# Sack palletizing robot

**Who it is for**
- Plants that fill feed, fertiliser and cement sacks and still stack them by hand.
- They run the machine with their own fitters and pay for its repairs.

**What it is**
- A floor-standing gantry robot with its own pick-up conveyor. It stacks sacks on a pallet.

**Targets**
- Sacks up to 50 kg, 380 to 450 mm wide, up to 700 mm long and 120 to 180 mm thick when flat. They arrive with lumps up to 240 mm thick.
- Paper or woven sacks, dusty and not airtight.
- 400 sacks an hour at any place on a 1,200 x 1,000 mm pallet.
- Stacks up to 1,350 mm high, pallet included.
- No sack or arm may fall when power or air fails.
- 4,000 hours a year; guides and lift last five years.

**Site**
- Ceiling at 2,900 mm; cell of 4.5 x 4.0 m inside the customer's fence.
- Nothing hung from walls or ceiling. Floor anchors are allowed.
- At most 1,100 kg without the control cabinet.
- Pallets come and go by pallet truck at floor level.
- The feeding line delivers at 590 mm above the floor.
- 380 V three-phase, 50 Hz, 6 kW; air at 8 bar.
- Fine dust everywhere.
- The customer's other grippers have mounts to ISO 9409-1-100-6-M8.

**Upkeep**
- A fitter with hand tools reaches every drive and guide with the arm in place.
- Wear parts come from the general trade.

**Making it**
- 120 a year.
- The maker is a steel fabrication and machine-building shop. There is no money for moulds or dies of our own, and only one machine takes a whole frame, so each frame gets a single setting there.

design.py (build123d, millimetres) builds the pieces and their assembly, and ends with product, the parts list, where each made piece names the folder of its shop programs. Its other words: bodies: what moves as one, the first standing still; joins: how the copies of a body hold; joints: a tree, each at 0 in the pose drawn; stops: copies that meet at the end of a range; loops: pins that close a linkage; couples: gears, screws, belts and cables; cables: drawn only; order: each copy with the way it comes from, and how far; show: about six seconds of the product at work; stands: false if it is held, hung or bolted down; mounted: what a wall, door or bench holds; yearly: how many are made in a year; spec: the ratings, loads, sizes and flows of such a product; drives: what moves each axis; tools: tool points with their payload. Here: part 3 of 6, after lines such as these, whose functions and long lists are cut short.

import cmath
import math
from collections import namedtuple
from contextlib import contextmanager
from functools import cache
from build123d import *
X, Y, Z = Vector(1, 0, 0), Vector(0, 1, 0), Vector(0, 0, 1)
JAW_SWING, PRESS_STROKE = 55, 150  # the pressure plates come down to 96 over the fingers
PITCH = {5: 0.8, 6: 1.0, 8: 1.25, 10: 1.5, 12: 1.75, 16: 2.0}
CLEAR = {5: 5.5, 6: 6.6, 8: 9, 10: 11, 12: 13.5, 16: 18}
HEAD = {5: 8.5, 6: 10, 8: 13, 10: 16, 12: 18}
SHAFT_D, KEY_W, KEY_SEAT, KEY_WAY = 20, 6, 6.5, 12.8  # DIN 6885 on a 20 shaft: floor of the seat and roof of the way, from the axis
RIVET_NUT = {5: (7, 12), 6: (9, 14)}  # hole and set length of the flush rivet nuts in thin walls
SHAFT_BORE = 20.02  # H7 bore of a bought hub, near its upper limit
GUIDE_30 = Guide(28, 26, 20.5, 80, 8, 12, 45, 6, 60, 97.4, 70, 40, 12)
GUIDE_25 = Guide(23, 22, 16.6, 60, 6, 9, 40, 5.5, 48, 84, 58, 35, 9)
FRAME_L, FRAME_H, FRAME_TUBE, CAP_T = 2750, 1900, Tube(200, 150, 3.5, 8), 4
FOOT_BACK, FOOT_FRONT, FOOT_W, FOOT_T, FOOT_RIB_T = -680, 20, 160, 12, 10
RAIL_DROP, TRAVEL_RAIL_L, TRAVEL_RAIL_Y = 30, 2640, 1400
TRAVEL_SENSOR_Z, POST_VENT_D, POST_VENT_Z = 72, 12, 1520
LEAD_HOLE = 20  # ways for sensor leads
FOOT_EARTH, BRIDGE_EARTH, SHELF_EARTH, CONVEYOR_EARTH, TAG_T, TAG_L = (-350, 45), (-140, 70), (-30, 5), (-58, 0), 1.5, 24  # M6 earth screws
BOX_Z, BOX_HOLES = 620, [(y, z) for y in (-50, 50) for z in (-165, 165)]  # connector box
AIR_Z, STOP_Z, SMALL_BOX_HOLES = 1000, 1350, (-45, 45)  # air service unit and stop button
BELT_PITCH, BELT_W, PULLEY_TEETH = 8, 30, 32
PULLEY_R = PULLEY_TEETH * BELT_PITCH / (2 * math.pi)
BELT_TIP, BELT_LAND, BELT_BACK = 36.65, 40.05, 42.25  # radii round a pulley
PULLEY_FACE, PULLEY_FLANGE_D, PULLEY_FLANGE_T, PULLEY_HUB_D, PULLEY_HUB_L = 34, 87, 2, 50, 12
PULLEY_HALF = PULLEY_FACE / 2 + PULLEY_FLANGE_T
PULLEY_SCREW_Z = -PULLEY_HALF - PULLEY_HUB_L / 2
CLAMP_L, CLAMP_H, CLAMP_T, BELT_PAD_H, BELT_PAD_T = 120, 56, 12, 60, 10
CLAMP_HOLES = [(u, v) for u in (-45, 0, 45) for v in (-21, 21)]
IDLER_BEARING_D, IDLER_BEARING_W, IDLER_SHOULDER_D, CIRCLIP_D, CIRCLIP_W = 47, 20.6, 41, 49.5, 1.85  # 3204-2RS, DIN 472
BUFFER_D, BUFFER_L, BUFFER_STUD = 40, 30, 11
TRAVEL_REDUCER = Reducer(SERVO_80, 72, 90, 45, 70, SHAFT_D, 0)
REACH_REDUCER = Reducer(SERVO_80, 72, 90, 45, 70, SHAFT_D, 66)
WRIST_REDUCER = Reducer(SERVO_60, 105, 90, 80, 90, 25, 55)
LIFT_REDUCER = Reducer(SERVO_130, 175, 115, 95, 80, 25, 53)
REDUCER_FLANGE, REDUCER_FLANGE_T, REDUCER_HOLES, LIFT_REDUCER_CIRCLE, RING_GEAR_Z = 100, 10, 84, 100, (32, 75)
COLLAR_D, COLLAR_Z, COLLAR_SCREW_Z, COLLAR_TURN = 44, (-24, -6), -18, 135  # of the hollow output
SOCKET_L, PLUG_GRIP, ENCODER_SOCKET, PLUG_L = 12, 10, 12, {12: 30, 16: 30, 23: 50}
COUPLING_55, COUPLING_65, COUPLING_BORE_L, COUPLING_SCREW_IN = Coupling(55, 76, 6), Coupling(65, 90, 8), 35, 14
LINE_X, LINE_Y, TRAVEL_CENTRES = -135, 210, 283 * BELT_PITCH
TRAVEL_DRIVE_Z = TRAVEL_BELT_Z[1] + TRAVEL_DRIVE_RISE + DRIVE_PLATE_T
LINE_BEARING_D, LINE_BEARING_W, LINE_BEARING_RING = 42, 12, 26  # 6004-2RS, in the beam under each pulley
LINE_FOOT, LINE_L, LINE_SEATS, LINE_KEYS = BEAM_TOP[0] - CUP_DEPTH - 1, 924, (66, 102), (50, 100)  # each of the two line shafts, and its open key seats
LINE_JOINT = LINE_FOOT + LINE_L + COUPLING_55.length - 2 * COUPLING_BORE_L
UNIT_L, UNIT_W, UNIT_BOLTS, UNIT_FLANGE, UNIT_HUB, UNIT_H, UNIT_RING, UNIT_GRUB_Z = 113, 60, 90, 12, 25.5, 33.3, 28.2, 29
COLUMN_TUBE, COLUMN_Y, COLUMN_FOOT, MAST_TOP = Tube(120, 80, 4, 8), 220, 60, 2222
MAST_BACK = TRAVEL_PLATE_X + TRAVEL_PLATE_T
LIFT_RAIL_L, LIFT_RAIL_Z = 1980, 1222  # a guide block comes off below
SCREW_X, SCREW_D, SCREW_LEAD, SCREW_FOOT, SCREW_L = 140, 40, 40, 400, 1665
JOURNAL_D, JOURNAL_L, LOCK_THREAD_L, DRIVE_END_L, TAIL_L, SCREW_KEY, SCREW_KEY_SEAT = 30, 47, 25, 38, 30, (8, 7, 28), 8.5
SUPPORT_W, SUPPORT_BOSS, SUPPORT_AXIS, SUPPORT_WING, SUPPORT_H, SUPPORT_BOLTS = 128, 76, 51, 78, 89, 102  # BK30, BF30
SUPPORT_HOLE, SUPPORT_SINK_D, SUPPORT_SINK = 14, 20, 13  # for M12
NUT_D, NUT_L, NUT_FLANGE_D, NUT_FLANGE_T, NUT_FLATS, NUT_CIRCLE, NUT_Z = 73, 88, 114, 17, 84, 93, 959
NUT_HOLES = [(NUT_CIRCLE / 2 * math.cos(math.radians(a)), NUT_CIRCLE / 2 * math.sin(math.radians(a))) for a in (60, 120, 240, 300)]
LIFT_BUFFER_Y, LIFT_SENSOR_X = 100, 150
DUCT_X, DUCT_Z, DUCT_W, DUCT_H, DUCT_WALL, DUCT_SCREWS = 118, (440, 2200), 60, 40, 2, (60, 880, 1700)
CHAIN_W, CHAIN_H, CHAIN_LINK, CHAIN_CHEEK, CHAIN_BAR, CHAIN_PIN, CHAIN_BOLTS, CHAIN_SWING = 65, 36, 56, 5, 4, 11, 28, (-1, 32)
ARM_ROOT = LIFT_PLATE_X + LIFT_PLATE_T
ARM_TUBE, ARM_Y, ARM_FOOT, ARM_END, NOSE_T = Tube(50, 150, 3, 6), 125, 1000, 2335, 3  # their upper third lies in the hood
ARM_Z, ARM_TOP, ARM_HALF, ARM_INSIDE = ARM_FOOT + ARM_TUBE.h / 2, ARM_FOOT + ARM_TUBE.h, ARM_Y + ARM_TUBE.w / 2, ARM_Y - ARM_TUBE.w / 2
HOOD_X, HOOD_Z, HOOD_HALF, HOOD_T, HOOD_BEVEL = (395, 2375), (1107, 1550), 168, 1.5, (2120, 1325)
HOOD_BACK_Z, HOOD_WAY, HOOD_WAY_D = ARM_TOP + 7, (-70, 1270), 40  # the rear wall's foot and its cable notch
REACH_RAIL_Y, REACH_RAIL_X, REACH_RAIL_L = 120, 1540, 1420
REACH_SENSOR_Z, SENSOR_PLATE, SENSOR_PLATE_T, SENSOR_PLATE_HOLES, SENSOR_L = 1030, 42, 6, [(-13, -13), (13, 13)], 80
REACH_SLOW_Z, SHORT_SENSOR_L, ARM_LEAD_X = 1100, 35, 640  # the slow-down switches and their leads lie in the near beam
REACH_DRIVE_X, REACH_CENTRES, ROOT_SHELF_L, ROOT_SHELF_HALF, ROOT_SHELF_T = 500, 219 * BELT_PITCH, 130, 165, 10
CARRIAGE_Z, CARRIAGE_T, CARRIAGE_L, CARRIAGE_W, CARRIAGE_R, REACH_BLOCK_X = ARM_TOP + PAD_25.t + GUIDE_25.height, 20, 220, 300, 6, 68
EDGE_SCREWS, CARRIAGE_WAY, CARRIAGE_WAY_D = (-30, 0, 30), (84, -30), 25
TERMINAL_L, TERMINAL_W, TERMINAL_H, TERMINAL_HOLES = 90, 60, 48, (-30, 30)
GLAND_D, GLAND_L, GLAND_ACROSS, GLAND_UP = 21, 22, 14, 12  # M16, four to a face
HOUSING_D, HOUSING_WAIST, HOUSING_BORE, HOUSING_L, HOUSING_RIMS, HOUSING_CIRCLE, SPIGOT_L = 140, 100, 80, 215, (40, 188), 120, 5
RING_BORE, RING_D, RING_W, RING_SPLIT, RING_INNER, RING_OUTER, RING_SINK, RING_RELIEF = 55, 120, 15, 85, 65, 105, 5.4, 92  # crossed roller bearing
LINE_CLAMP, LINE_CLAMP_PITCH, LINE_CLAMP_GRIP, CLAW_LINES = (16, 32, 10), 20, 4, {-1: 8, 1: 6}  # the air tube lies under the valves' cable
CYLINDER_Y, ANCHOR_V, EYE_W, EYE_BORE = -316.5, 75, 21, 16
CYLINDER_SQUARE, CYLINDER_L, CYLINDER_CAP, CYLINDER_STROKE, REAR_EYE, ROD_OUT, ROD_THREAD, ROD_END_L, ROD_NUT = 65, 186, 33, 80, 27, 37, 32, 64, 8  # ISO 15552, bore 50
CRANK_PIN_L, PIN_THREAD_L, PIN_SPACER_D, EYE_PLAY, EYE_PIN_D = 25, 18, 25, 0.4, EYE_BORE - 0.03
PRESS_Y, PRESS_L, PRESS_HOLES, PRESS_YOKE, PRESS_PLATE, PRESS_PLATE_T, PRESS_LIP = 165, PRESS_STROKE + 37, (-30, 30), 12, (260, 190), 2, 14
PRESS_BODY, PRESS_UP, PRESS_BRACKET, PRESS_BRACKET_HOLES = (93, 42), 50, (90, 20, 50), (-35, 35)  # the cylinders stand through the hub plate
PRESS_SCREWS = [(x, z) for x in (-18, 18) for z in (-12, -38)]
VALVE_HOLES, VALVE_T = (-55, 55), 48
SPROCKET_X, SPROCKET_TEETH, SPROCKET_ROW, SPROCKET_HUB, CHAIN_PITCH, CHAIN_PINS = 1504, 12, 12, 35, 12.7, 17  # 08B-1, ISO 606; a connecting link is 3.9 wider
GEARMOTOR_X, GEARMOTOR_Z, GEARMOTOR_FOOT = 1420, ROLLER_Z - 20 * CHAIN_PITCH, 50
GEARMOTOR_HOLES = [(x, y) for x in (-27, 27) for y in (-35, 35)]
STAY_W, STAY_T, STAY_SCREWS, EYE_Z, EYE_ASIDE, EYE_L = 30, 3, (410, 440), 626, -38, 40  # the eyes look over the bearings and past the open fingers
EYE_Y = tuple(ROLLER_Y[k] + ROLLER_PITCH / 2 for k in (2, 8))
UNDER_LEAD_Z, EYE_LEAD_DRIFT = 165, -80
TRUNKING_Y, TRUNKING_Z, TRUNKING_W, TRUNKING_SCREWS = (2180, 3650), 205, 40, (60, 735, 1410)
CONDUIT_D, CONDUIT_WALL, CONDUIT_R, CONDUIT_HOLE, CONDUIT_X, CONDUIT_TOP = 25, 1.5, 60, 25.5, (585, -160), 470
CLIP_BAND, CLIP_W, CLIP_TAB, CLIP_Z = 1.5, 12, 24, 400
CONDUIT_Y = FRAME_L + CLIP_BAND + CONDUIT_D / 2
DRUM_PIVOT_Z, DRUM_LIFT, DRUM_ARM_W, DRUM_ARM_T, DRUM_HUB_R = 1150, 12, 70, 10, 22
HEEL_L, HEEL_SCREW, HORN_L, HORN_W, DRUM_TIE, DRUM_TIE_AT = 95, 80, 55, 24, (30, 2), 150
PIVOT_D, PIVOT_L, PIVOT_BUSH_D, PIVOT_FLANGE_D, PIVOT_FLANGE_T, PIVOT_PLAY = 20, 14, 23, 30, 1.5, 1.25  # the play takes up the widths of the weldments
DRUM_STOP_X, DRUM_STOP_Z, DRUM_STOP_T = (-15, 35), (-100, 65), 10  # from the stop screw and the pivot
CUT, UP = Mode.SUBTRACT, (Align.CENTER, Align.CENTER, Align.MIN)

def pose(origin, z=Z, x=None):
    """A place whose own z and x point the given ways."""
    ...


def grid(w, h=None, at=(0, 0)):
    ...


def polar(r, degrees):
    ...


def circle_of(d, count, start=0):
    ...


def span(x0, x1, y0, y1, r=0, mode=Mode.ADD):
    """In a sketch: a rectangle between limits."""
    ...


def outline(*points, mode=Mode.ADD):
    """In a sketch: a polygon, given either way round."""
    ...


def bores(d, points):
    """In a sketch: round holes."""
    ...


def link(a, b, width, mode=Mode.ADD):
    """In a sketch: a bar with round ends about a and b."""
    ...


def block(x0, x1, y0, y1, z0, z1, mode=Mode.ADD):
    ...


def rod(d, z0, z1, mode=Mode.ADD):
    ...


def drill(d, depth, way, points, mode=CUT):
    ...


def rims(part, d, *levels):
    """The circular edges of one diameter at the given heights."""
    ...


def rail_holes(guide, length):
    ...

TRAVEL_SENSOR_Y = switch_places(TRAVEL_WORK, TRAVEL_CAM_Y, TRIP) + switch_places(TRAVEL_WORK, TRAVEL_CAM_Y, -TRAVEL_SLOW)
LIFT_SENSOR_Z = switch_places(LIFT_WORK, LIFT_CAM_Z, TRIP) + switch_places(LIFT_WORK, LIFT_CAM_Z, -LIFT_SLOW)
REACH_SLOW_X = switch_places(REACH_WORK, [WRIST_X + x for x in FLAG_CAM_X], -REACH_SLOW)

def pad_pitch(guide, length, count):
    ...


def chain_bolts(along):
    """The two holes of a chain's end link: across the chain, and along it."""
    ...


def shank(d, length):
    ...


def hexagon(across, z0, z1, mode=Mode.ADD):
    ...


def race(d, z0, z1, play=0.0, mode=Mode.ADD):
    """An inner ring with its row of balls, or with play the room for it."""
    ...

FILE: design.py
@cache
def make_idler_outer_ring():
    with BuildPart() as ring:
        rod(IDLER_BEARING_D, -IDLER_BEARING_W / 2, IDLER_BEARING_W / 2)
        chamfer(ring.edges().filter_by(GeomType.CIRCLE), 1)
        race(28, -IDLER_BEARING_W / 2, IDLER_BEARING_W / 2, 0.04, CUT)
    return ring.part


@cache
def make_idler_inner_ring():
    with BuildPart() as ring:
        race(28, -IDLER_BEARING_W / 2, IDLER_BEARING_W / 2)
        rod(SHAFT_D, -IDLER_BEARING_W, IDLER_BEARING_W, CUT)
    return ring.part


@cache
def make_line_outer_ring():
    with BuildPart() as ring:
        rod(LINE_BEARING_D, 0, LINE_BEARING_W)
        chamfer(ring.edges().filter_by(GeomType.CIRCLE), 0.6)
        race(LINE_BEARING_RING, 0, LINE_BEARING_W, 0.04, CUT)
    return ring.part


@cache
def make_line_inner_ring():
    with BuildPart() as ring:
        race(LINE_BEARING_RING, 0, LINE_BEARING_W)
        rod(SHAFT_BORE, 0, LINE_BEARING_W, CUT)
        chamfer(rims(ring, SHAFT_BORE, 0, LINE_BEARING_W), 0.6)
    return ring.part


@cache
def make_pivot_bush():
    """Its flange seats on z = 0."""
    with BuildPart() as bush:
        rod(PIVOT_FLANGE_D, 0, PIVOT_FLANGE_T)
        rod(PIVOT_BUSH_D + 0.04, -DRUM_ARM_T, 0)
        chamfer(rims(bush, PIVOT_BUSH_D + 0.04, -DRUM_ARM_T), 0.5)
        rod(PIVOT_D + 0.08, -DRUM_ARM_T, PIVOT_FLANGE_T, CUT)
    return bush.part


@cache
def make_wrist_outer_ring():
    with BuildPart() as ring:
        rod(RING_D - 0.02, 0, RING_W)
        chamfer(ring.edges().filter_by(GeomType.CIRCLE), 0.6)
        race(RING_SPLIT - 4, 0, RING_W, 0.03, CUT)
        drill(CLEAR[5], RING_W, Z, [(x, y, 0) for x, y in circle_of(RING_OUTER, 8)])
        drill(9.5, RING_SINK, Z, [(x, y, 0) for x, y in circle_of(RING_OUTER, 8)])
    return ring.part


@cache
def make_wrist_inner_ring():
    with BuildPart() as ring:
        race(RING_SPLIT - 4, 0, RING_W)
        rod(RING_BORE, 0, RING_W, CUT)
        chamfer(rims(ring, RING_BORE, 0, RING_W), 0.6)
        drill(5, RING_W, Z, [(x, y, 0) for x, y in circle_of(RING_INNER, 8)])
    return ring.part


@cache
def make_support_housing(length, rows):
    wing = SUPPORT_WING - SUPPORT_AXIS
    with BuildPart() as housing:
        block(-SUPPORT_AXIS, SUPPORT_H - SUPPORT_AXIS, -SUPPORT_BOSS / 2, SUPPORT_BOSS / 2, 0, length)
        chamfer(housing.edges().filter_by(Axis.Z).group_by(Axis.X)[-1], 6)
        block(-SUPPORT_AXIS, wing, -SUPPORT_W / 2, SUPPORT_W / 2, 0, length)
        race(44, 0, length, 0.03, CUT)
        bolts = [(wing, side * SUPPORT_BOLTS / 2, z) for side in (-1, 1) for z in rows]
        drill(SUPPORT_HOLE, SUPPORT_WING, -X, bolts)
        drill(SUPPORT_SINK_D, SUPPORT_SINK, -X, bolts)
    return housing.part


@cache
def make_support_ring(length, proud):
    with BuildPart() as ring:
        race(44, 0, length)
        rod(44, 0, length + proud)
        rod(JOURNAL_D, 0, length + proud, CUT)
    return ring.part


@cache
def make_screw_lock_nut():
    with BuildPart() as nut:
        rod(48, 0, 8)
        block(-20, 20, -20, 20, 8, 20)
        rod(48, 0, 20, Mode.INTERSECT)
        rod(JOURNAL_D, 0, 20, CUT)
    return nut.part


# ======== Bought: drives
def sunk_key(d, z0, z1, play=0.0, mode=Mode.ADD):
    """The key that a bought shaft comes with, toward +x, or with play its keyway."""
    width = 5 if d < 17 else KEY_W if d < 23 else 8
    block(0, d / 2 + (2.5 if d < 23 else 3) + 10 * play, -width / 2 - play, width / 2 + play, z0, z1, mode)


SCREW_KEY_Z = SCREW_L + JOURNAL_L + LOCK_THREAD_L + DRIVE_END_L / 2 + 1


@cache
def make_ball_screw():
    top = SCREW_L + JOURNAL_L + LOCK_THREAD_L
    with BuildPart() as screw:
        rod(SCREW_D, 0, SCREW_L)  # the ball thread, at its major diameter
        chamfer(screw.edges().filter_by(GeomType.CIRCLE), 1)
        rod(JOURNAL_D, 0, top)
        rod(JOURNAL_D + 0.02, -TAIL_L, 0)  # k5, for the floating bearing
        rod(LIFT_REDUCER.shaft, top, top + DRIVE_END_L)
        chamfer(rims(screw, JOURNAL_D + 0.02, -TAIL_L) + rims(screw, LIFT_REDUCER.shaft, top + DRIVE_END_L), 1)
        with BuildSketch(Plane.YZ.offset(SCREW_KEY_SEAT)), Locations((0, SCREW_KEY_Z)):
            SlotOverall(SCREW_KEY[2], SCREW_KEY[0], rotation=90)
        extrude(amount=SCREW_D, mode=CUT)
    return screw.part


@cache
def make_ball_nut():
    with BuildPart() as nut:
        with BuildSketch():
            Circle(NUT_FLANGE_D / 2)
            Rectangle(NUT_FLATS, NUT_FLANGE_D, mode=Mode.INTERSECT)
            bores(CLEAR[10], NUT_HOLES)
        extrude(amount=-NUT_FLANGE_T)
        rod(NUT_D, 0, NUT_L - NUT_FLANGE_T)
        chamfer(rims(nut, NUT_D, NUT_L - NUT_FLANGE_T), 0.8)
        rod(SCREW_D, -NUT_L, NUT_L, CUT)
    return nut.part


def coupling_screws(size):
    return COUPLING_SCREW_IN, size.length - COUPLING_SCREW_IN


@cache
def make_coupling(d, size):
    with BuildPart() as coupling:
        rod(size.d, 0, size.length)
        chamfer(coupling.edges().filter_by(GeomType.CIRCLE), 1)
        with BuildSketch(Plane.XY.offset(size.length / 2)):  # the spider, between the jaws
            with PolarLocations(size.d / 2, 8):
                Rectangle(3, 7)
        extrude(amount=9, both=True, mode=CUT)
        for z0, z1 in ((0, COUPLING_BORE_L), (size.length - COUPLING_BORE_L, size.length)):
            rod(d + 0.02, z0, z1, CUT)
            sunk_key(d, z0, z1, 0.02, CUT)
        drill(size.screw, size.d, X, [(0, 0, z) for z in coupling_screws(size)])
    return coupling.part


def sockets(servo):
    """Thread and height of the power socket, and of the encoder's, which takes no power plug."""
    top = servo.length - servo.cap
    return (servo.socket, top - 42), (ENCODER_SOCKET, top - 14)


@cache
def make_servo_case(servo):
    """The flange seats on z = 0, the shaft points down, the sockets point along x."""
    half, bolts, top = servo.square / 2, circle_of(servo.circle, 4, 45), servo.length - servo.cap
    relief = bolts[0][0] - HEAD[servo.screw] / 2 - 1.5
    with BuildPart() as case:
        with BuildSketch() as flange:
            Rectangle(servo.square, servo.square)
            chamfer(flange.vertices(), servo.square / 20)
            bores(CLEAR[servo.screw], bolts)
        extrude(amount=servo.flange)
        with BuildSketch(Plane.XY.offset(servo.flange)):
            Rectangle(servo.square, servo.square)
            with Locations(*grid(servo.square)):
                RectangleRounded(2 * (half - relief), 2 * (half - relief), HEAD[servo.screw] / 2, mode=CUT)
        extrude(amount=top - servo.flange)
        rod(0.6 * servo.square, top, servo.length)  # encoder cap
        chamfer(rims(case, 0.6 * servo.square, servo.length), 3)
        rod(servo.spigot - 0.03, -3, 0)
        for d, z in sockets(servo):
            drill(d, SOCKET_L, X, [(half, 0, z)], Mode.ADD)
        rod(servo.shaft + 0.08, -3, top - 4, CUT)
        rod(0.58 * servo.square + 1, 16 - 0.05, top - 16 + 0.05, CUT)
    return case.part


@cache
def make_servo_rotor(servo):
    top = servo.length - servo.cap
    with BuildPart() as rotor:
        rod(servo.shaft, -servo.shaft_l, top - 5)
        chamfer(rims(rotor, servo.shaft, -servo.shaft_l), 0.5)
        rod(0.58 * servo.square, 16, top - 16)
        sunk_key(servo.shaft, 2 - servo.shaft_l, -8)
    return rotor.part


@cache
def make_plug(d):
    with BuildPart() as plug:
        rod(d + 5, 0, 14)
        rod(d + 2, 14, PLUG_L[d])
        chamfer(rims(plug, d + 2, PLUG_L[d]), 2)
        rod(d, 0, PLUG_GRIP, CUT)
    return plug.part


def reducer_input(reducer, play=0.0, mode=Mode.ADD):
    servo = reducer.servo
    floor = reducer.height - servo.shaft_l - 2
    rod(servo.shaft + 14 + 2 * play, floor, reducer.height - 5 + 100 * play, mode)
    rod(servo.shaft + 24 + 2 * play, floor - play, floor + 10 + play, mode)
    rod(12 + 2 * play, floor - 6.5 - 20 * play, floor, mode)  # sun wheel


def reducer_output(reducer, play=0.0, mode=Mode.ADD):
    floor = reducer.height - reducer.servo.shaft_l - 2
    rod(35 + 2 * play, -5 - play, 6, mode)
    rod(0.7 * reducer.body + 2 * play, 6 - play, floor - 7 + play, mode)  # planet carrier


@cache
def make_reducer_case(reducer):
    """The output face seats on z = 0, the motor on top."""
    servo = reducer.servo
    with BuildPart() as case:
        with BuildSketch(Plane.XY.offset(reducer.neck)) as adapter:
            Rectangle(servo.square, servo.square)
            chamfer(adapter.vertices(), servo.square / 20 + 2)
        extrude(amount=reducer.height - reducer.neck)
        rod(reducer.body, 0, reducer.neck)
        if reducer == LIFT_REDUCER:
            rod(reducer.body, *RING_GEAR_Z, CUT)
            rod(reducer.body - 16, *RING_GEAR_Z)
            drill(10, 20, Z, [(x, y, 0) for x, y in circle_of(LIFT_REDUCER_CIRCLE, 4, 45)])
        else:
            with BuildSketch():
                RectangleRounded(REDUCER_FLANGE, REDUCER_FLANGE, 6)
                bores(CLEAR[8], grid(REDUCER_HOLES))
            extrude(amount=REDUCER_FLANGE_T)
        rod(reducer.spigot - 0.04, -SPIGOT_L, 0)
        chamfer(rims(case, reducer.spigot - 0.04, -SPIGOT_L), 0.5)
        rod(servo.spigot, reducer.height - 4, reducer.height, CUT)
        drill(servo.screw, 2 * servo.screw + 2, -Z, [(x, y, reducer.height) for x, y in circle_of(servo.circle, 4, 45)])
        reducer_input(reducer, 0.04, CUT)
        reducer_output(reducer, 0.04, CUT)
    return case.part


@cache
def make_ring_gear():
    with BuildPart() as ring:
        rod(LIFT_REDUCER.body, *RING_GEAR_Z)
        rod(LIFT_REDUCER.body - 16, *RING_GEAR_Z, CUT)
    return ring.part


@cache
def make_reducer_input(reducer):
    servo = reducer.servo
    with BuildPart() as hub:
        reducer_input(reducer)
        rod(servo.shaft + 0.01, reducer.height - servo.shaft_l, reducer.height, CUT)
        sunk_key(servo.shaft, reducer.height - servo.shaft_l, reducer.height, 0.02, CUT)
    return hub.part


@cache
def make_reducer_output(reducer):
    with BuildPart() as shaft:
        reducer_output(reducer)
        if reducer.shaft_l:
            rod(reducer.shaft, -reducer.shaft_l, 0)
            chamfer(rims(shaft, reducer.shaft, -reducer.shaft_l), 1)
            sunk_key(reducer.shaft, 2 - reducer.shaft_l, max(-12 - 30, 2 - reducer.shaft_l) + 24)
        else:  # hollow, for the line shaft; one set screw of its collar bears on the key and one on the shaft
            rod(35, COLLAR_Z[1], 0)
            rod(COLLAR_D, *COLLAR_Z)
            with BuildSketch(Plane.XY.offset(COLLAR_Z[0])):
                Circle(SHAFT_BORE / 2)
                span(0, KEY_WAY, -KEY_W / 2, KEY_W / 2)
            extrude(amount=LINE_JOINT + LINE_L - TRAVEL_DRIVE_Z + 1 - COLLAR_Z[0], mode=CUT)
            for turn in (0, COLLAR_TURN):
                drill(6, COLLAR_D, Vector(*polar(1, turn)), [(0, 0, COLLAR_SCREW_Z)])
    return shaft.part


@cache
def make_pulley():
    with BuildSketch() as groove:
        outline((BELT_LAND + 0.3, -3.1), (BELT_LAND + 0.3, 3.1), (BELT_TIP - 0.3, 1.6), (BELT_TIP - 0.3, -1.6))
    with BuildPart() as pulley:
        with BuildSketch():
            Circle(BELT_LAND - 0.03)
            with PolarLocations(0, PULLEY_TEETH, 180 / PULLEY_TEETH):
                add(groove.sketch, mode=CUT)
        extrude(amount=PULLEY_FACE / 2, both=True)
        rod(PULLEY_FLANGE_D, PULLEY_FACE / 2, PULLEY_HALF)
        rod(PULLEY_FLANGE_D, -PULLEY_HALF, -PULLEY_FACE / 2)
        rod(PULLEY_HUB_D, -PULLEY_HALF - PULLEY_HUB_L, -PULLEY_HALF)
        rod(SHAFT_BORE, -PULLEY_HUB_D, PULLEY_HALF, CUT)
        sunk_key(SHAFT_D, -PULLEY_HUB_D, PULLEY_HALF, 0.02, CUT)
        drill(6, PULLEY_HUB_D, X, [(0, 0, PULLEY_SCREW_Z)])
    return pulley.part


def on_loop(centres, r, s, out):
    """The point s along a loop over two wheels of pitch radius r, at radius out."""
    for sign, x in ((1, 0), (-1, centres)):
        if s <= centres:
            return x + sign * s, sign * out
        s -= centres
        if s <= math.pi * r:
            return centres - x + sign * out * math.sin(s / r), sign * out * math.cos(s / r)
        s -= math.pi * r


@cache
def make_belt(centres):
    tooth = ((-2.6, BELT_LAND), (-1.3, BELT_TIP), (1.3, BELT_TIP), (2.6, BELT_LAND))
    teeth = 2 * centres // BELT_PITCH + PULLEY_TEETH
    with BuildPart() as belt:
        with BuildSketch():
            link((0, 0), (centres, 0), 2 * BELT_BACK)
            outline(*[on_loop(centres, PULLEY_R, (k + 0.5) * BELT_PITCH + u, r) for k in range(teeth) for u, r in tooth], mode=CUT)
        extrude(amount=BELT_W / 2, both=True)
    return belt.part


@cache
def make_belt_clamp():
    land, tip = BELT_BACK - BELT_LAND, BELT_BACK - BELT_TIP
    with BuildPart() as clamp:
        with BuildSketch():
            Rectangle(CLAMP_L, CLAMP_H)
            bores(CLEAR[6], CLAMP_HOLES)
        extrude(amount=CLAMP_T)
        with BuildSketch(Plane.XZ):
            span(-CLAMP_L, CLAMP_L, 0, land)
            with GridLocations(BELT_PITCH, 1, CLAMP_L // BELT_PITCH, 1):
                outline((-2.8, land), (-1.5, tip + 0.1), (1.5, tip + 0.1), (2.8, land))
        extrude(amount=BELT_W / 2 + 0.5, both=True, mode=CUT)
    return clamp.part


SPROCKET_R = CHAIN_PITCH / 2 / math.sin(math.pi / SPROCKET_TEETH)


@cache
def make_sprocket(keyed=False):
    with BuildPart() as sprocket:
        with BuildSketch(Plane.XY.offset(-SPROCKET_ROW), Plane.XY.offset(SPROCKET_ROW)):
            Circle(SPROCKET_R + 2.5)
            with PolarLocations(SPROCKET_R + 2, SPROCKET_TEETH, 90):
                SlotCenterToCenter(4, 8.7, mode=CUT)
        extrude(amount=3.6, both=True)
        rod(SPROCKET_HUB, -SPROCKET_ROW - 6, SPROCKET_ROW + 6)
        rod(SHAFT_BORE, -SPROCKET_HUB, SPROCKET_HUB, CUT)
        if keyed:
            block(-KEY_WAY, 0, -KEY_W / 2 - 0.02, KEY_W / 2 + 0.02, -SPROCKET_HUB, SPROCKET_HUB, CUT)
        drill(8, SPROCKET_HUB, X, [(0, 0, 0)])
    return sprocket.part


@cache
def make_roller_chain(pitches):
    centres, half = pitches * CHAIN_PITCH, SPROCKET_TEETH // 2
    run = [(k * CHAIN_PITCH, SPROCKET_R) for k in range(pitches)] + [(centres + x, y) for x, y in (polar(SPROCKET_R, 90 - 180 * k / half) for k in range(half))]
    with BuildPart() as chain:
        with BuildSketch(*[Plane.XY.offset(side * (CHAIN_PINS / 2 - 1.8)) for side in (-1, 1)]):  # link plates, out to the pins' ends
            link((0, 0), (centres, 0), 2 * SPROCKET_R + 11.8)
            with Locations((centres / 2, 0)):
                SlotCenterToCenter(centres, 2 * SPROCKET_R - 11.8, mode=CUT)
        extrude(amount=1.8, both=True)
        drill(8.5, 10, Z, [(x, y, -5) for x, y in run + [(centres - x, -y) for x, y in run]], Mode.ADD)
    return chain.part


GEARBOX = (36, 48, GEARMOTOR_FOOT, 72)  # half width, half length, below and above the output shaft


@cache
def make_gearmotor_case():
    """The output shaft lies along x, the motor points along -y."""
    w, half, below, above = GEARBOX
    with BuildPart() as case:
        block(-w, w, -half, half, -below, above)
        fillet(case.edges().filter_by(Axis.X).group_by(Axis.Z)[-1], 14)
        drill(105, 20, -Y, [(0, -half, 40)], Mode.ADD)
        drill(135, 215, -Y, [(0, -half - 20, 40)], Mode.ADD)
        drill(60, 40, -Y, [(0, -half - 235, 40)], Mode.ADD)  # encoder
        block(-42, 42, -half - 135, -half - 50, 100, 140)  # terminal box
        drill(SHAFT_D + 0.08, 2 * w - 6, -X, [(w, 0, 0)])
        drill(64, 30.1, X, [(-15.05, 0, 0)])
        drill(8, 18, Z, [(x, y, -below) for x, y in GEARMOTOR_HOLES])
    return case.part


@cache
def make_gearmotor_shaft():
    with BuildPart() as shaft:
        drill(SHAFT_D, SPROCKET_X + 18 - GEARMOTOR_X + 28, X, [(-28, 0, 0)], Mode.ADD)
        drill(62, 30, X, [(-15, 0, 0)], Mode.ADD)  # worm wheel
        block(SPROCKET_X - GEARMOTOR_X - 15, SPROCKET_X - GEARMOTOR_X + 15, -KEY_W / 2, KEY_W / 2, -KEY_SEAT - KEY_W, 0)  # key
    return shaft.part


# ======== Bought: pneumatics
CYLINDER_PORTS = (REAR_EYE + CYLINDER_CAP / 2, REAR_EYE + CYLINDER_L - CYLINDER_CAP / 2)
PISTON_L = CYLINDER_L - 2 * CYLINDER_CAP - CYLINDER_STROKE


@cache
def make_cylinder_body():
    """The rear eye turns about y at the origin, the rod points along z, the ports along -y."""
    front = REAR_EYE + CYLINDER_L
    with BuildPart() as body:
        with BuildSketch(Plane.XY.offset(REAR_EYE), Plane.XY.offset(front - CYLINDER_CAP)):
            RectangleRounded(CYLINDER_SQUARE, CYLINDER_SQUARE, 7)
        extrude(amount=CYLINDER_CAP)
        with BuildSketch(Plane.XY.offset(REAR_EYE)):
            RectangleRounded(CYLINDER_SQUARE - 3, CYLINDER_SQUARE - 3, 12)
        extrude(amount=CYLINDER_L)
        rod(40, front, front + 26)
        with BuildSketch(Plane.XZ):
            Circle(20)
            span(-20, 20, 0, REAR_EYE)
            Circle(EYE_BORE / 2 + 0.02, mode=CUT)
        extrude(amount=EYE_W / 2, both=True)
        drill(14, 16, -Y, [(0, -CYLINDER_SQUARE / 2, z) for z in CYLINDER_PORTS], Mode.ADD)  # flow controls with pilot checks
        rod(50, REAR_EYE + CYLINDER_CAP, front - CYLINDER_CAP, CUT)
        rod(20.1, front - CYLINDER_CAP, front + 26, CUT)
    return body.part


@cache
def make_cylinder_rod():
    shoulder = REAR_EYE + CYLINDER_L + ROD_OUT
    with BuildPart() as piston:
        rod(49.9, REAR_EYE + CYLINDER_CAP, REAR_EYE + CYLINDER_CAP + PISTON_L)
        rod(20, REAR_EYE + CYLINDER_CAP, shoulder)
        rod(16, shoulder, shoulder + ROD_THREAD)
    return piston.part


@cache
def make_rod_end():
    """The ball turns about y at the origin, the shank points along -z."""
    with BuildPart() as end:
        with BuildSketch(Plane.XZ):
            Circle(21)
        extrude(amount=7.5, both=True)
        with BuildSketch(Plane.XZ):
            Circle(11)
        extrude(amount=EYE_W / 2, both=True)
        rod(22, -ROD_END_L, -17)
        hexagon(22, -ROD_END_L, 10 - ROD_END_L)
        drill(EYE_BORE + 0.04, EYE_W, Y, [(0, -EYE_W / 2, 0)])
        rod(16, -ROD_END_L, 28 - ROD_END_L, CUT)
    return end.part


PRESS_GUIDES, PRESS_SIDE_HOLES = [(-32, 0), (32, 0)], [(x, -PRESS_BODY[1] / 2, z - PRESS_UP) for x, z in PRESS_SCREWS]


@cache
def make_press_body():
    """Its top is z = 0; it is screwed on by its -y side."""
    with BuildPart() as body:
        with BuildSketch():
            RectangleRounded(*PRESS_BODY, 4)
        extrude(amount=-PRESS_L)
        rod(25, -15, -27 - PRESS_STROKE, CUT)
        rod(12.1, -PRESS_L, -27, CUT)
        drill(16.1, PRESS_L - 15, Z, [(x, y, -PRESS_L) for x, y in PRESS_GUIDES])
        drill(6, 13, Y, PRESS_SIDE_HOLES)
    return body.part


@cache
def make_press_slide():
    top = -PRESS_L - 2
    with BuildPart() as slide:
        block(-45, 45, -20, 20, top - PRESS_YOKE, top)
        rod(12, top, -27)
        rod(24.9, -27, -15)
        drill(16, PRESS_L - 16, Z, [(x, y, top) for x, y in PRESS_GUIDES], Mode.ADD)
        drill(6, PRESS_YOKE, Z, [(x, 0, top - PRESS_YOKE) for x in PRESS_HOLES])
    return slide.part


VALVE_Y = (-39, -13, 13, 39)  # jaw, press, press, jaw

@cache
def make_valve_island():
    with BuildPart() as island:
        block(-65, 65, -22, 22, 0, 15)
        for x in VALVE_Y:
            block(x - 11, x + 11, -22, 22, 15, VALVE_T)
        drill(CLEAR[5], 15, Z, [(x, 0, 0) for x in VALVE_HOLES])
    return island.part


@cache
def make_air_unit():
    """Lockable shut-off, filter-regulator with gauge and dump valve; its back seats on z = 0."""
    with BuildPart() as unit:
        block(-60, 60, -25, 25, 0, 4)
        block(-35, 35, -25, 25, 4, 66)
        drill(48, 110, -Y, [(0, -25, 36)], Mode.ADD)
        drill(36, 55, Y, [(0, 25, 36)], Mode.ADD)
        rod(42, 66, 86)
        drill(20.96, 14, X, [(-35, 0, 36)])  # G1/2 inlet
        drill(CLEAR[5], 4, Z, [(x, 0, 0) for x in SMALL_BOX_HOLES])
    return unit.part


# ======== Bought: electrics
BOX_SIZE = (150, 300, 120)


@cache
def make_connector_box():
    w, h, deep = BOX_SIZE
    with BuildPart() as box:
        with BuildSketch():
            RectangleRounded(w, h, 6)
        extrude(amount=deep)
        with BuildSketch():
            RectangleRounded(w - 20, h + 55, 6)
            bores(CLEAR[6], BOX_HOLES)
        extrude(amount=3)
        for y in (-70, 70):  # sockets for the cabinet's power and signal cables
            block(-22, 22, y - 55, y + 55, deep, deep + 30)
        block(2 - w / 2, w / 2 - 2, 2 - h / 2, h / 2 - 2, 3, deep - 2, CUT)
    return box.part


@cache
def make_terminal_box():
    with BuildPart() as box:
        with BuildSketch():
            RectangleRounded(TERMINAL_L, TERMINAL_W, 5)
        extrude(amount=TERMINAL_H)
        chamfer(box.edges().group_by(Axis.Z)[-1], 2)
        drill(CLEAR[5], 4, Z, [(x, 0, 0) for x in TERMINAL_HOLES])
        drill(11, TERMINAL_H, Z, [(x, 0, 4) for x in TERMINAL_HOLES])
    return box.part


def gland_roots(way):
    """Where the four glands stand on the carriage box's +x or +y face."""
    middle = way * (TERMINAL_L if way == X else TERMINAL_W) / 2 + Z * TERMINAL_H / 2
    return [middle + way.cross(Z) * across + Z * up for across, up in grid(2 * GLAND_ACROSS, 2 * GLAND_UP)]


@cache
def make_carriage_box():
    with BuildPart() as box:
        add(make_terminal_box())
        for way in (X, Y):
            drill(GLAND_D, GLAND_L - 6, way, gland_roots(way), Mode.ADD)
            drill(GLAND_D - 5, GLAND_L, way, gland_roots(way), Mode.ADD)
    return box.part


@cache
def make_stop_box():
    with BuildPart() as station:
        with BuildSketch():
            RectangleRounded(68, 68, 6)
        extrude(amount=55)
        with BuildSketch():
            RectangleRounded(108, 24, 6)
            bores(CLEAR[5], [(x, 0) for x in SMALL_BOX_HOLES])
        extrude(amount=4)
        rod(22, 45, 55, CUT)
    return station.part


@cache
def make_stop_button():
    with BuildPart() as button:
        rod(22, 45, 75)
        rod(40, 75, 92)
        fillet(rims(button, 40, 92), 8)
    return button.part


@cache
def make_sensor(length):
    """M12 x 1 barrel; the sensing face is z = 0."""
    return shank(12, length)


@cache
def make_earth_tag():
    """A crimped ring terminal on its toothed washer; the lead leaves along x."""
    with BuildPart() as tag:
        with BuildSketch():
            Circle(6)
            span(0, TAG_L, -2.5, 2.5)
            Circle(3.2, mode=CUT)
        extrude(amount=TAG_T)
        drill(6, 12, -X, [(TAG_L, 0, 3.2)], Mode.ADD)
    return tag.part


@cache
def make_grommet():
    """For a wall of 3 to 4 under z = 0."""
    with BuildPart() as grommet:
        rod(LEAD_HOLE + 6, 0, 2.5)
        rod(LEAD_HOLE, -4, 0)
        rod(LEAD_HOLE + 3, -6.5, -4)
        rod(LEAD_HOLE - 4, -6.5, 2.5, CUT)
    return grommet.part


@cache
def make_cable_gland():
    with BuildPart() as gland:
        rod(CARRIAGE_WAY_D, -10, 0)
        hexagon(30, 0, 6)
        rod(28, 6, 28)
        chamfer(rims(gland, 28, 28), 3)
        rod(19, -10, 28, CUT)
    return gland.part


@cache
def make_line_clamp():
    """Seats on z = 0; the lines run along x."""
    w, h, t = LINE_CLAMP
    with BuildPart() as clamp:
        block(-w / 2, w / 2, -h / 2, h / 2, 0, t)
        with BuildSketch(Plane.YZ):
            for side, d in CLAW_LINES.items():
                link((side * LINE_CLAMP_PITCH / 2, -d), (side * LINE_CLAMP_PITCH / 2, d / 2), d)
        extrude(amount=w, both=True, mode=CUT)
        rod(CLEAR[5], 0, t, CUT)
        rod(HEAD[5] + 1, LINE_CLAMP_GRIP, t, CUT)
    return clamp.part


@cache
def make_conduit_bush():
    """Its rim seats on the conduit's end, z = 0."""
    bore = CONDUIT_D - 2 * CONDUIT_WALL
    with BuildPart() as bush:
        rod(CONDUIT_D, 0, DUCT_WALL)
        rod(bore + 0.04, -8, 0)
        rod(bore - 3, -8, DUCT_WALL, CUT)
    return bush.part


@cache
def make_conduit_clip():
    """Round z; its tab seats toward -y."""
    r = CONDUIT_D / 2 + CLIP_BAND
    with BuildPart() as clip:
        with BuildSketch():
            Circle(r)
            span(0, CLIP_TAB + CLIP_W / 2, -r, 2 * CLIP_BAND - r)
            Circle(CONDUIT_D / 2, mode=CUT)
        extrude(amount=CLIP_W / 2, both=True)
        drill(CLEAR[5], 2 * CLIP_BAND, Y, [(CLIP_TAB, -r, 0)])
    return clip.part


@cache
def make_edge_trim():
    """Lines the hood's notch, whose round end lies about the origin."""
    foot = HOOD_BACK_Z - HOOD_WAY[1]
    with BuildPart() as trim:
        for width, z0, z1, mode in ((HOOD_WAY_D + 14, -2, 0, Mode.ADD), (HOOD_WAY_D, 0, HOOD_T, Mode.ADD), (HOOD_WAY_D + 14, HOOD_T, HOOD_T + 2, Mode.ADD), (HOOD_WAY_D - 4, -2, HOOD_T + 2, CUT)):
            with BuildSketch(Plane.XY.offset(z0)):
                Circle(width / 2)
                span(-width / 2, width / 2, foot, 0)
            extrude(amount=z1 - z0, mode=mode)
    return trim.part


@cache
def make_duct(length, width, screws, slots=0, entries=(), outlet=None):
    with BuildPart() as duct:
        block(-width / 2, width / 2, 0, length, 0, DUCT_H)
        block(DUCT_WALL - width / 2, width / 2 - DUCT_WALL, 0, length, DUCT_WALL, DUCT_H - DUCT_WALL, CUT)
        if slots:
            with BuildSketch(Plane.YZ):
                with Locations((length / 2, DUCT_H / 2)), GridLocations(slots, 1, length // slots - 1, 1):
                    Rectangle(8, DUCT_H - 14)
            extrude(amount=width, mode=CUT)
        if entries:
            drill(16, DUCT_WALL, X, [(-width / 2, y, DUCT_H / 2) for y in entries])
            drill(CONDUIT_D + 1, DUCT_WALL, Z, [(0, outlet, 0)])
        drill(CLEAR[5], DUCT_WALL, Z, [(0, y, 0) for y in screws])
        drill(11, DUCT_WALL, -Z, [(0, y, DUCT_H) for y in screws])  # the lid snaps off
    return duct.part


TRUNKING_ENTRIES, TRUNKING_OUTLET = tuple(y + EYE_ASIDE + EYE_LEAD_DRIFT - TRUNKING_Y[0] for y in EYE_Y), CONDUIT_Y - TRUNKING_Y[0]


def chain_cheek(x, inner):
    """Half of a link's two side plates, round the pin at x: an outer one has the hole, an inner one the pin."""
    t, half = CHAIN_CHEEK / 2 - 0.1, CHAIN_H / 2
    near = CHAIN_W / 2 - (CHAIN_CHEEK if inner else t)
    with BuildSketch(Plane.XY.offset(near), Plane.XY.offset(-near - t)) as cheeks:
        span(x, CHAIN_LINK / 2, -half, half)
        with Locations((x, 0)):
            Circle(half)
        if not inner:
            bores(CHAIN_PIN + 0.3, [(x, 0)])
    extrude(cheeks.sketch, amount=t)
    if inner:
        drill(CHAIN_PIN, CHAIN_CHEEK, Z, [(x, 0, near), (x, 0, -CHAIN_W / 2)], Mode.ADD)


def chain_frame(x0, x1, bars, length):
    """The full side plates from x0 to x1, and a cross bar on each side under bars."""
    half, inside = CHAIN_H / 2, CHAIN_W / 2 - CHAIN_CHEEK
    for side in (-1, 1):
        block(x0, x1, -half, half, side * inside, side * CHAIN_W / 2)
    for side in bars:
        block((CHAIN_LINK - length) / 2, (CHAIN_LINK + length) / 2, side * (half - CHAIN_BAR), side * half, -inside, inside)


CHAIN_NOSE = CHAIN_H / 2 + 0.3


@cache
def make_chain_link():
    """Lies along x from the pin that it turns on; the chain bends toward +y."""
    with BuildPart() as part:
        chain_frame(CHAIN_NOSE, CHAIN_LINK - CHAIN_NOSE, (-1, 1), 30)
        chain_cheek(0, False)
        chain_cheek(CHAIN_LINK, True)
    return part.part


@cache
def make_chain_end(side):
    """The end bracket with pins has its floor at -y, the one with holes at +y."""
    with BuildPart() as part:
        chain_frame(*((0, CHAIN_LINK - CHAIN_NOSE) if side < 0 else (CHAIN_NOSE, CHAIN_LINK)), [side], 19)
        chain_cheek(CHAIN_LINK if side < 0 else 0, side < 0)
        drill(CLEAR[6], CHAIN_BAR, -side * Y, [(x, side * CHAIN_H / 2, across) for across, x in chain_bolts(CHAIN_LINK / 2)])
    return part.part


# ======== Parts list
pieces, places, bodies, joins, joints, couples, stops, loops = {}, {}, {"frame": []}, [], [], [], [], []
order = []
benches = [order]
S235, S355, AL, C45, STAINLESS = "mild steel S235", "structural steel S355", "aluminium 6061-T6", "steel C45", "stainless steel 304"
WHITE, ORANGE, ZINC, ANODISED, BLACKENED = "#e3e7ea paint", "#ee9a14 paint", "zinc steel", "anodised aluminium", "blackened steel"


def made(material, finish, *names):
    for name in names:
        pieces[name] = {"folder": name.lower().replace(" ", "_"), "material": material, "finish": finish}


def bought(name, sold_as, material, finish, grams, threads=(), **more):
    pieces[name] = {"bought": sold_as, "material": material, "finish": finish, "grams": grams, **({"threads": list(threads)} if threads else {}), **more}


def thread(d, start, way, length, pitch=None, male=False):
    return {"male": male, "d": d, "pitch": pitch or PITCH[d], "from": list(start), "to": list(Vector(start) + way * length)}


made(S235, WHITE, "Foot", "Foot rib", "Bottom beam", "Top beam", "Beam cap", "Drive post", "Supply post", "Middle post", "Travel rail pad", "Belt cover", "Lower belt cover", "Drive cover", "Belt skirt",
     "Bearing shelf", "Bearing cup", "Cable hook", "Drive plate", "Travel drive leg", "Buffer lug", "Stop gusset", "Jack lug", "Jack saddle", "Conveyor side", "Bearing comb", "Conveyor end",
     "Front leg", "Rear leg", "Leg plate", "Cross tie", "Motor shelf", "Leg sleeve", "Post sleeve", "Drum post", "Drum stop", "Drum arm", "Drum tie", "Eye bracket")
made(S235, ORANGE, "Travel tray", "Lift tray", "Reach tray", "Chain column", "Sensor column", "Travel plate", "Head plate", "Lower bridge", "Upper bridge", "Lift rail pad",
     "Tray tab", "Travel chain bracket", "Belt arm", "Belt pad", "Nut seat", "Nut strap", "Lift cam", "Lift plate", "Near arm beam", "Far arm beam", "Arm gusset", "Nose tie", "Nose plate",
     "Root shelf", "Reach drive leg", "Idler stand", "Reach stop", "Reach rail pad", "Hood lug", "Lift chain bracket", "Near hood side", "Far hood side", "Hood top", "Hood hatch")
made(S235, ZINC, "Reach belt plate", "Chain post", "Chain shelf", "Reach flag", "Sensor plate", "Coil post", "Roller tube", "Roller disc", "Roller shaft", "Near guide", "Far guide",
     "Guide arm", "Guide stay", "Floor conduit", "Idler spacer", "Crank spacer", "Motor shim")
made(S355, ZINC, "Jaw crank")
made(S235, "#a9aaa8 paint", "Drum tube", "Drum disc")
made(S235, "black paint", "Chain guard")
made(S235, BLACKENED, "Crank washer")
made(C45, BLACKENED, "Line shaft", "Jaw shaft", "Idler pin", "Wrist spindle", "Tool flange", "Pilot ring", "Anchor bush", "Pivot sleeve")
made(AL, ANODISED, "Idler fork", "Idler wheel", "Carriage plate", "Wrist housing", "Hub plate", "Press bracket", "Claw spine", "Claw cheek", "Swing arm", "Finger bar")
made(STAINLESS, "stainless steel", "Finger", "Pressure plate")
for name, mouths, way, wall in (  # M12 x 1, for the sensors
        ("Bottom beam", [(FRAME_TUBE.w / 2, y - CAP_T, TRAVEL_SENSOR_Z - FOOT_T - FRAME_TUBE.h / 2) for y in TRAVEL_SENSOR_Y], -X, FRAME_TUBE.wall),
        ("Sensor column", [(LIFT_SENSOR_X - MAST_BACK - COLUMN_TUBE.w / 2, -COLUMN_TUBE.h / 2, z - COLUMN_FOOT) for z in LIFT_SENSOR_Z], Y, COLUMN_TUBE.wall),
        ("Near arm beam", [(x - ARM_ROOT, ARM_TUBE.w / 2, REACH_SLOW_Z - ARM_Z) for x in REACH_SLOW_X], -Y, ARM_TUBE.wall),
        ("Sensor plate", [(0, 0, 0)], Z, SENSOR_PLATE_T), ("Eye bracket", [(EYE_ASIDE, 0, 0)], Z, STAY_T)):
    pieces[name]["threads"] = [thread(12, mouth, way, wall, 1) for mouth in mouths]
pieces["Drum stop"]["threads"] = [thread(10, (0, -HEEL_SCREW, -DRUM_STOP_T / 2), Z, DRUM_STOP_T)]
pieces["Carriage plate"]["threads"] = [thread(CARRIAGE_WAY_D, (*CARRIAGE_WAY, CARRIAGE_T), -Z, CARRIAGE_T, 1.5)]

for axis, guide, length, size, per_metre, grams in (("Travel", GUIDE_30, TRAVEL_RAIL_L, "30, standard, 38.7 kN", 4470, 880), ("Lift", GUIDE_30, LIFT_RAIL_L, "30, standard, 38.7 kN", 4470, 880),
                                                    ("Reach", GUIDE_25, REACH_RAIL_L, "25, standard, 26.5 kN", 3210, 510)):
    sold_as = f"profile rail and carriage {size}, {length} long"
    bought(f"{axis} rail", sold_as, "bearing steel", BLACKENED if axis == "Travel" else "ground steel", round(per_metre * length / 1000))
    bought(f"{axis} guide block", sold_as, "bearing steel", "ground steel", grams, [thread(guide.screw, (x, y, guide.height), -Z, guide.deep) for x, y in grid(guide.holes)])

for axis, reducer, motor, motor_grams, gearing, gear_grams in (
        ("Travel", TRAVEL_REDUCER, "1 kW, 3.2 N m, 3000 rpm", 2600, "90, 10:1, hollow output 20 with locking collar, 100 N m", (1200, 195, 600)),
        ("Lift", LIFT_REDUCER, "3 kW, 9.5 N m, 3000 rpm rated and 4500 at most, 24 V spring brake 16 N m", 10500, "120, 3:1, 115 N m", (4200, 290, 3200)),
        ("Reach", REACH_REDUCER, "750 W, 2.4 N m, 3000 rpm", 2300, "90, 10:1, long shaft 20 x 66, 100 N m", (1200, 195, 650)),
        ("Wrist", WRIST_REDUCER, "400 W, 1.27 N m, 3000 rpm", 1300, "90, 100:1, two stages, shaft 25 x 55, 100 N m rated, 180 peak", (1400, 145, 1300))):
    servo = reducer.servo
    motor, gearing = f"AC servo motor {servo.square} square, 380 V, {motor}, 17 bit multi-turn absolute encoder, IP65", f"planetary reducer {gearing}"
    bought(f"{axis} motor", motor, "aluminium", "black paint", round(0.7 * motor_grams), [thread(d, (servo.square / 2, 0, z), X, SOCKET_L, 1, True) for d, z in sockets(servo)])
    bought(f"{axis} motor rotor", motor, "steel", "bright steel", round(0.3 * motor_grams))
    tapped = [thread(servo.screw, (x, y, reducer.height), -Z, 2 * servo.screw + 2) for x, y in circle_of(servo.circle, 4, 45)]
    if reducer == LIFT_REDUCER:
        tapped += [thread(10, (x, y, 0), Z, 20) for x, y in circle_of(LIFT_REDUCER_CIRCLE, 4, 45)]
        bought("Lift reducer ring gear", gearing, "steel", "bright steel", 900)
    bought(f"{axis} reducer", gearing, "aluminium", "black paint" if reducer == LIFT_REDUCER else "aluminium", gear_grams[0], tapped)
    bought(f"{axis} reducer input", gearing, "steel", "bright steel", gear_grams[1])
    collar = [thread(6, (*polar(COLLAR_D / 2, turn), COLLAR_SCREW_Z), -Vector(*polar(1, turn)), COLLAR_D / 2 - floor) for turn, floor in ((0, KEY_WAY), (COLLAR_TURN, SHAFT_D / 2))]
    bought(f"{axis} reducer output", gearing, "steel", "bright steel", gear_grams[2], () if reducer.shaft_l else collar)

PLUGS = {12: "Encoder plug", 16: "Servo plug", 23: "Lift power plug"}
for d, contacts, grams in ((12, "8 poles, 30 V 2 A", 18), (16, "630 V 20 A", 30), (23, "3 + earth for 630 V 30 A, and 2 for the brake, cable 9 to 14", 110)):
    bought(PLUGS[d], f"keyed circular plug M{d} x 1, shielded, {contacts}, IP67", "nylon", "black plastic", grams, [thread(d, (0, 0, 0), Z, PLUG_GRIP, 1)])
sold_as = f"ball screw and nut 40 x 40, thread {SCREW_L} long, 39 kN, wipers set into both ends of the nut"
bought("Ball screw", sold_as, "bearing steel", "dark grey steel", 15600, [thread(SCREW_D, (0, 0, 0), Z, SCREW_L, SCREW_LEAD, True), thread(JOURNAL_D, (0, 0, SCREW_L + JOURNAL_L), Z, LOCK_THREAD_L, 1.5, True)])
bought("Ball nut", sold_as, "bearing steel", "grey steel", 2314, [thread(SCREW_D, (0, 0, -NUT_FLANGE_T), Z, NUT_L, SCREW_LEAD)])
for name, sold_as, grams in (("Fixed", "ball screw support unit BK30, paired angular contact bearings 7206", 3100), ("Floating", "ball screw support unit BF30, ball bearing 6206", 2000)):
    bought(f"{name} support housing", sold_as, "steel", BLACKENED, grams)
    bought(f"{name} support inner ring", sold_as, "bearing steel", "bright steel", 220)
bought("Screw lock nut", "precision lock nut RN30, M30 x 1.5", "steel", BLACKENED, 150, [thread(JOURNAL_D, (0, 0, 0), Z, 20, 1.5)])
for name, bore, size, hubs, torque, grams in (("Lift coupling", LIFT_REDUCER.shaft, COUPLING_55, "aluminium", 75, 380), ("Shaft coupling", SHAFT_D, COUPLING_55, "aluminium", 75, 380),
                                              ("Wrist coupling", WRIST_REDUCER.shaft, COUPLING_65, "steel", 160, 1700)):
    bought(name, f"backlash-free jaw coupling {size.d} x {size.length}, {hubs} hubs, bores {bore} keyed, {torque} N m rated, {2 * torque} peak", hubs, hubs, grams,
           [thread(size.screw, (size.d / 2, 0, z), -X, size.d / 2 - bore / 2 - 3.2) for z in coupling_screws(size)])
bought("Timing pulley", "timing pulley HTD 8M, 32 teeth, 30 mm belt, bore 20, keyway", "steel C45", BLACKENED, 1350, [thread(6, (KEY_WAY, 0, PULLEY_SCREW_Z), X, PULLEY_HUB_D / 2 - KEY_WAY)])
for name, centres in (("Travel belt", TRAVEL_CENTRES), ("Reach belt", REACH_CENTRES)):
    length = 2 * centres + PULLEY_TEETH * BELT_PITCH
    bought(name, f"timing belt HTD 8M, 30 wide, steel cord polyurethane, cut {length} long", "TPU", "white rubber", round(0.2 * length), flexible=True)
bought("Belt clamp", "toothed belt clamp plate 8M, 30 wide, for both ends of an open belt", "aluminium", "aluminium", 180)
bought("Flange bearing housing", "two-bolt flanged ball bearing, size 204, bore 20, set screw, 12.8 kN", "cast iron", "#3a3c3a paint", 388)
bought("Flange bearing inner ring", "two-bolt flanged ball bearing, size 204, bore 20, set screw, 12.8 kN", "bearing steel", "bright steel", 72, [thread(6, (SHAFT_D / 2, 0, UNIT_GRUB_Z), X, (UNIT_RING - SHAFT_D) / 2)])
bought("Idler bearing outer ring", "double-row ball bearing 3204-2RS, 20 x 47 x 20.6", "bearing steel", "bright steel", 105)
bought("Idler bearing inner ring", "double-row ball bearing 3204-2RS, 20 x 47 x 20.6", "bearing steel", "bright steel", 55)
bought("Line bearing outer ring", "ball bearing 6004-2RS, 20 x 42 x 12, 9.9 kN", "bearing steel", "bright steel", 45)
bought("Line bearing inner ring", "ball bearing 6004-2RS, 20 x 42 x 12, 9.9 kN", "bearing steel", "bright steel", 24)
bought("Pivot bush", "flanged dry plain bush 20 x 23 x 11.5, PTFE-lined", "steel", "tin", 12)
bought("Circlip", "bore circlip DIN 472 47 x 1.75", "spring steel", BLACKENED, 7, flexible=True)
sold_as = "bolted crossed roller bearing 55 x 120 x 15, static 29.5 kN"
bought("Wrist bearing outer ring", sold_as, "bearing steel", "ground steel", 631)
bought("Wrist bearing inner ring", sold_as, "bearing steel", "ground steel", 369, [thread(5, (x, y, RING_W), -Z, RING_W) for x, y in circle_of(RING_INNER, 8)])
bought("Buffer", "polyurethane buffer 40 x 30, stud M8", "rubber", "black rubber", 55, [thread(8, (0, 0, 0), -Z, BUFFER_STUD, male=True)])
for name in ("Chain link", "Chain fixed end", "Chain moving end"):
    bought(name, "cable drag chain 28 x 55 inside, pitch 56, bend radius 100, snap-open bars, end brackets with strain relief", "PA6-GF30", "black plastic", 42 if name == "Chain link" else 31)
sold_as = "ISO air cylinder 50 x 80 with rear eye, magnetic piston, two reed switches, flow controls with pilot check valves, 1178 N at 6 bar"
bought("Jaw cylinder", sold_as, "aluminium", ANODISED, 1300)
bought("Jaw cylinder rod", sold_as, "chromed steel C45", "chrome", 570, [thread(16, (0, 0, REAR_EYE + CYLINDER_L + ROD_OUT), Z, ROD_THREAD, 1.5, True)])
bought("Rod end", "female rod end M16 x 1.5, right-hand, bore 16, 28.5 kN", "steel", ZINC, 220, [thread(16, (0, 0, -ROD_END_L), Z, 28, 1.5)])
bought("Crank pin", "shoulder screw 16 x 25, M12, ISO 7379, 12.9, with thread lock", "steel", BLACKENED, 95, [thread(12, (0, 0, -CRANK_PIN_L), -Z, PIN_THREAD_L, male=True)])
sold_as = f"guided air cylinder 25 x {PRESS_STROKE}, magnetic piston, 295 N at 6 bar"
bought("Press cylinder", sold_as, "aluminium", ANODISED, 1400, [thread(6, mouth, Y, 13) for mouth in PRESS_SIDE_HOLES])
bought("Press cylinder slide", sold_as, "steel", "chrome", 1000, [thread(6, (x, 0, -PRESS_L - 2 - PRESS_YOKE), Z, PRESS_YOKE) for x in PRESS_HOLES])
bought("Valve island", "valve island, four 5/2 double-solenoid valves 24 V 2 W, push-in ports: one of 8 mm for the supply, eight of 6 mm", "aluminium", "dark grey plastic", 640)
bought("Air service unit", "air service unit G1/2, 10 bar: shut-off, filter-regulator, dump valve 24 V, pressure switch", "aluminium", "grey paint", 950)
bought("Connector box", "steel junction box 150 x 300 x 120, IP65, with glands, earth stud and two keyed heavy-duty sockets 500 V 35 A", "steel", "light grey paint", 3200)
bought("Terminal box", "terminal box 90 x 60 x 48, IP67, with sockets and air bulkhead", "PA6-GF30", "light grey plastic", 160)
bought("Carriage box", "terminal box 90 x 60 x 48, IP67, with six cable glands M16 and two air bulkheads 8 mm", "PA6-GF30", "light grey plastic", 230)
bought("Stop box", "emergency stop button in a box with fixing lugs, 2 NC, 24 V", "PA6-GF30", "yellow plastic", 160)
bought("Stop button", "emergency stop button in a box with fixing lugs, 2 NC, 24 V", "PA6", "red plastic", 25)
SENSORS = {"Limit switch": SENSOR_L, "Short limit switch": SHORT_SENSOR_L, "Photo eye": EYE_L}
for name in ("Limit switch", "Short limit switch"):
    bought(name, f"inductive limit switch M12 x 1, {SENSORS[name]} long, 4 mm, 24 V PNP NC", "brass", "nickel", SENSORS[name] // 2, [thread(12, (0, 0, 0), -Z, SENSORS[name], 1, True)])
bought("Photo eye", "diffuse photoelectric sensor M12 x 1, 400 mm, 24 V PNP", "brass", "nickel", 25, [thread(12, (0, 0, 0), -Z, EYE_L, 1, True)])
bought("Earth tag", "ring terminal M6 for 4 mm2, with toothed washer", "copper", "tin", 3)
bought("Grommet", "open rubber grommet for a hole of 20, bore 16", "rubber EPDM", "black rubber", 2)
bought("Cable gland", "cable gland M25 x 1.5 with a seal for two lines, 6 and 8", "PA6", "black plastic", 16, [thread(CARRIAGE_WAY_D, (0, 0, 0), -Z, 10, 1.5, True)])
bought("Line clamp", "twin line clamp for 6 and 8, one screw M5", "PP", "black plastic", 4)
bought("Conduit bush", "push-in end bush for conduit 25", "PA6", "black plastic", 2)
bought("Conduit clip", "P-clip for conduit 25, band 12 x 1.5", "steel", ZINC, 20)
bought("Edge trim", "U-section rubber edge trim for sheet of 1.5, cut 290 long", "rubber EPDM", "black rubber", 15)
for d, (hole, length) in RIVET_NUT.items():
    bought(f"Rivet nut M{d}", f"knurled steel rivet nut M{d}, flush head, hole {hole}, grip 3 to 4.5", "steel", ZINC, d - 3, [thread(d, (0, 0, -5), -Z, length - 5)])
bought("Mast duct", "slotted wiring duct 60 x 40 with lid", "PVC", "#9a9ca6 plastic", 850)
bought("Conveyor trunking", "cable trunking 40 x 40 with lid", "PVC", "#a6a6aa plastic", 560)
for name, fixing in (("Sprocket", "set screw"), ("Drive sprocket", "keyway and set screw")):
    bought(name, f"double sprocket for two 08B-1 chains, {SPROCKET_TEETH} teeth, rows {2 * SPROCKET_ROW} apart, bore 20, {fixing}", C45, BLACKENED, 270, [thread(8, (SHAFT_D / 2, 0, 0), X, (SPROCKET_HUB - SHAFT_D) / 2)])
bought("Roller chain", "roller chain 08B-1, simplex, 32 pitches", "steel", BLACKENED, 285)
bought("Drive chain", "roller chain 08B-1, simplex, 52 pitches", "steel", BLACKENED, 460)
sold_as = "worm gear motor size 40, 15:1, 380 V three-phase, 0.37 kW, 93 rpm, 31 N m, with incremental encoder 24 V"
bought("Conveyor gearmotor", sold_as, "aluminium", "#5a6a80 paint", 8000, [thread(8, (x, y, -GEARMOTOR_FOOT), Z, 18) for x, y in GEARMOTOR_HOLES])
bought("Conveyor gearmotor shaft", sold_as, "steel", "bright steel", 900)
bought("Levelling foot", "levelling foot M16 x 62, base 70 with anchor lug, 800 kg", "steel", ZINC, 330, [thread(16, (0, 0, 18), Z, 62, male=True)])
for name, standard in (("Nut M6", "ISO4032 M6"), ("Nut M10", "ISO4032 M10"), ("Nut M12", "ISO4032 M12"), ("Sensor nut", "ISO4035 M12x1"), ("Rod nut", "ISO4035 M16x1.5"),
                       ("Foot nut", "ISO4035 M16"), ("Washer M6", "ISO7089 M6"), ("Washer M10", "ISO7089 M10"), ("Clinch nut", "CLINCH M5"),
                       ("Dowel 8x24", "ISO2338 8x24"), ("Dowel 10x36", "ISO2338 10x36")):
    pieces[name] = {"bought": standard}
bought("Large washer", "large washer ISO 7093, 10.5 x 30 x 2.5", "steel", ZINC, 12)
STANDARD = {"Cap screw": "ISO4762", "Button screw": "ISO7380", "Hexagon bolt": "ISO4017", "Set screw": "ISO4026"}


# ======== Places, in the order of assembly
def place(name, body, *spots):
    known = places.setdefault(name, [])
    copies = [f"{name}-{len(known) + k + 1}" for k in range(len(spots))]
    known.extend(spots)
    bodies.setdefault(body, []).extend(copies)
    return copies


def step(copies, way=Z, travel=300, **how):
    benches[-1].append({"put": list(copies), **(how or {"from": list(way), "travel": travel})})
    return copies


def fit(name, body, *spots, way=Z, travel=300, weld=(), **how):
    """Puts copies of a piece in, and welds each to the copies under weld."""
    copies = step(place(name, body, *spots), way, travel, **how)
    join("weld", *[(a, b) for a in copies for b in weld])
    return copies


def join(how, *pairs):
    joins.extend([a, b, how] for a, b in pairs)


def screws(kind, d, length, body, way, points, travel=None, lock=True):
    """Screws whose heads bear on the points and face the way. All but earth screws and those that are set by hand go in with medium thread lock."""
    name = f"{kind} M{d}x{length}" + ", thread lock" * lock
    pieces[name] = {"bought": f"{STANDARD[kind]} M{d}x{length}"}
    return fit(name, body, *[pose(p, way) for p in points], way=way, travel=travel or length + 20)


def rivet_nuts(d, body, host, way, points):
    """They are set in the painted piece."""
    join("crimp", *[(nut, host[0]) for nut in fit(f"Rivet nut M{d}", body, *[pose(p, way) for p in points], way=way, travel=20)])


def earth(body, point, way, toward):
    """An earth screw of its own on a spot of bare metal. Gives the end of its lead."""
    spot = pose(point, way, toward)
    fit("Earth tag", body, spot, way=way, travel=15)
    screws("Cap screw", 6, 10, body, way, [on(spot, 0, 0, TAG_T)], lock=False)
    return on(spot, TAG_L, 0, 3.2)


@contextmanager
def aside(name, way=Z, travel=300, **how):
    """What is fitted inside is built on the bench and goes in as one."""
    benches.append([])
    yield
    steps = benches.pop()
    benches[-1].append({"group": name, "steps": steps})
    step([f"@{name}"], way, travel, **how)


def on(spot, *point):
    return (spot * Pos(*point)).position


def joint(name, kind, base, at, axis, moves=None, **more):
    joints.append({"name": name, "type": kind, "on": base, "moves": moves or name, "at": list(at), "axis": list(axis), **more})


def rail_line(axis, guide, length, base, spot, moving, blocks, end):
    """A rail with its screws; its blocks run on from one end."""
    plane = Plane(spot)
    fit(f"{axis} rail", base, spot, way=plane.z_dir, travel=100)
    screws("Cap screw", guide.screw, {8: 25, 6: 22}[guide.screw], base, plane.z_dir, [on(spot, x, 0, guide.rail_h - guide.sink) for x in rail_holes(guide, length)])
    for x in sorted(blocks, key=lambda v: end * v):
        fit(f"{axis} guide block", moving, spot * Pos(x, 0, 0), way=plane.x_dir * end, travel=length / 2 - end * x + guide.block_l / 2 + 5)


def rail_pads(axis, guide, pad, length, count, base, rail, onto):
    """Seat and shoulder of all the lengths under both rails are milled in one setting, on the portal mill: straight and parallel within 0.03."""
    pitch = pad_pitch(guide, length, count)
    fit(f"{axis} rail pad", base, *[rail * Pos((k - (count - 1) / 2) * pitch, 0, -pad.t) for k in range(count)], way=Plane(rail).z_dir, weld=onto)


def flange_bearing(base, turning, spot, way=None):
    plane = Plane(spot)
    step(place("Flange bearing housing", base, spot) + place("Flange bearing inner ring", turning, spot), way or plane.z_dir, 80 if way else 50)
    screws("Hexagon bolt", 10, 25, base, plane.z_dir, [on(spot, x, y, UNIT_FLANGE) for x, y in circle_of(UNIT_BOLTS, 2)])


def grub(body, spot, z, bears=SHAFT_D / 2, d=6, length=6, travel=None):
    """A set screw along the x of spot; its tip bears at that radius."""
    screws("Set screw", d, length, body, Plane(spot).x_dir, [on(spot, bears + length, 0, z)], travel)
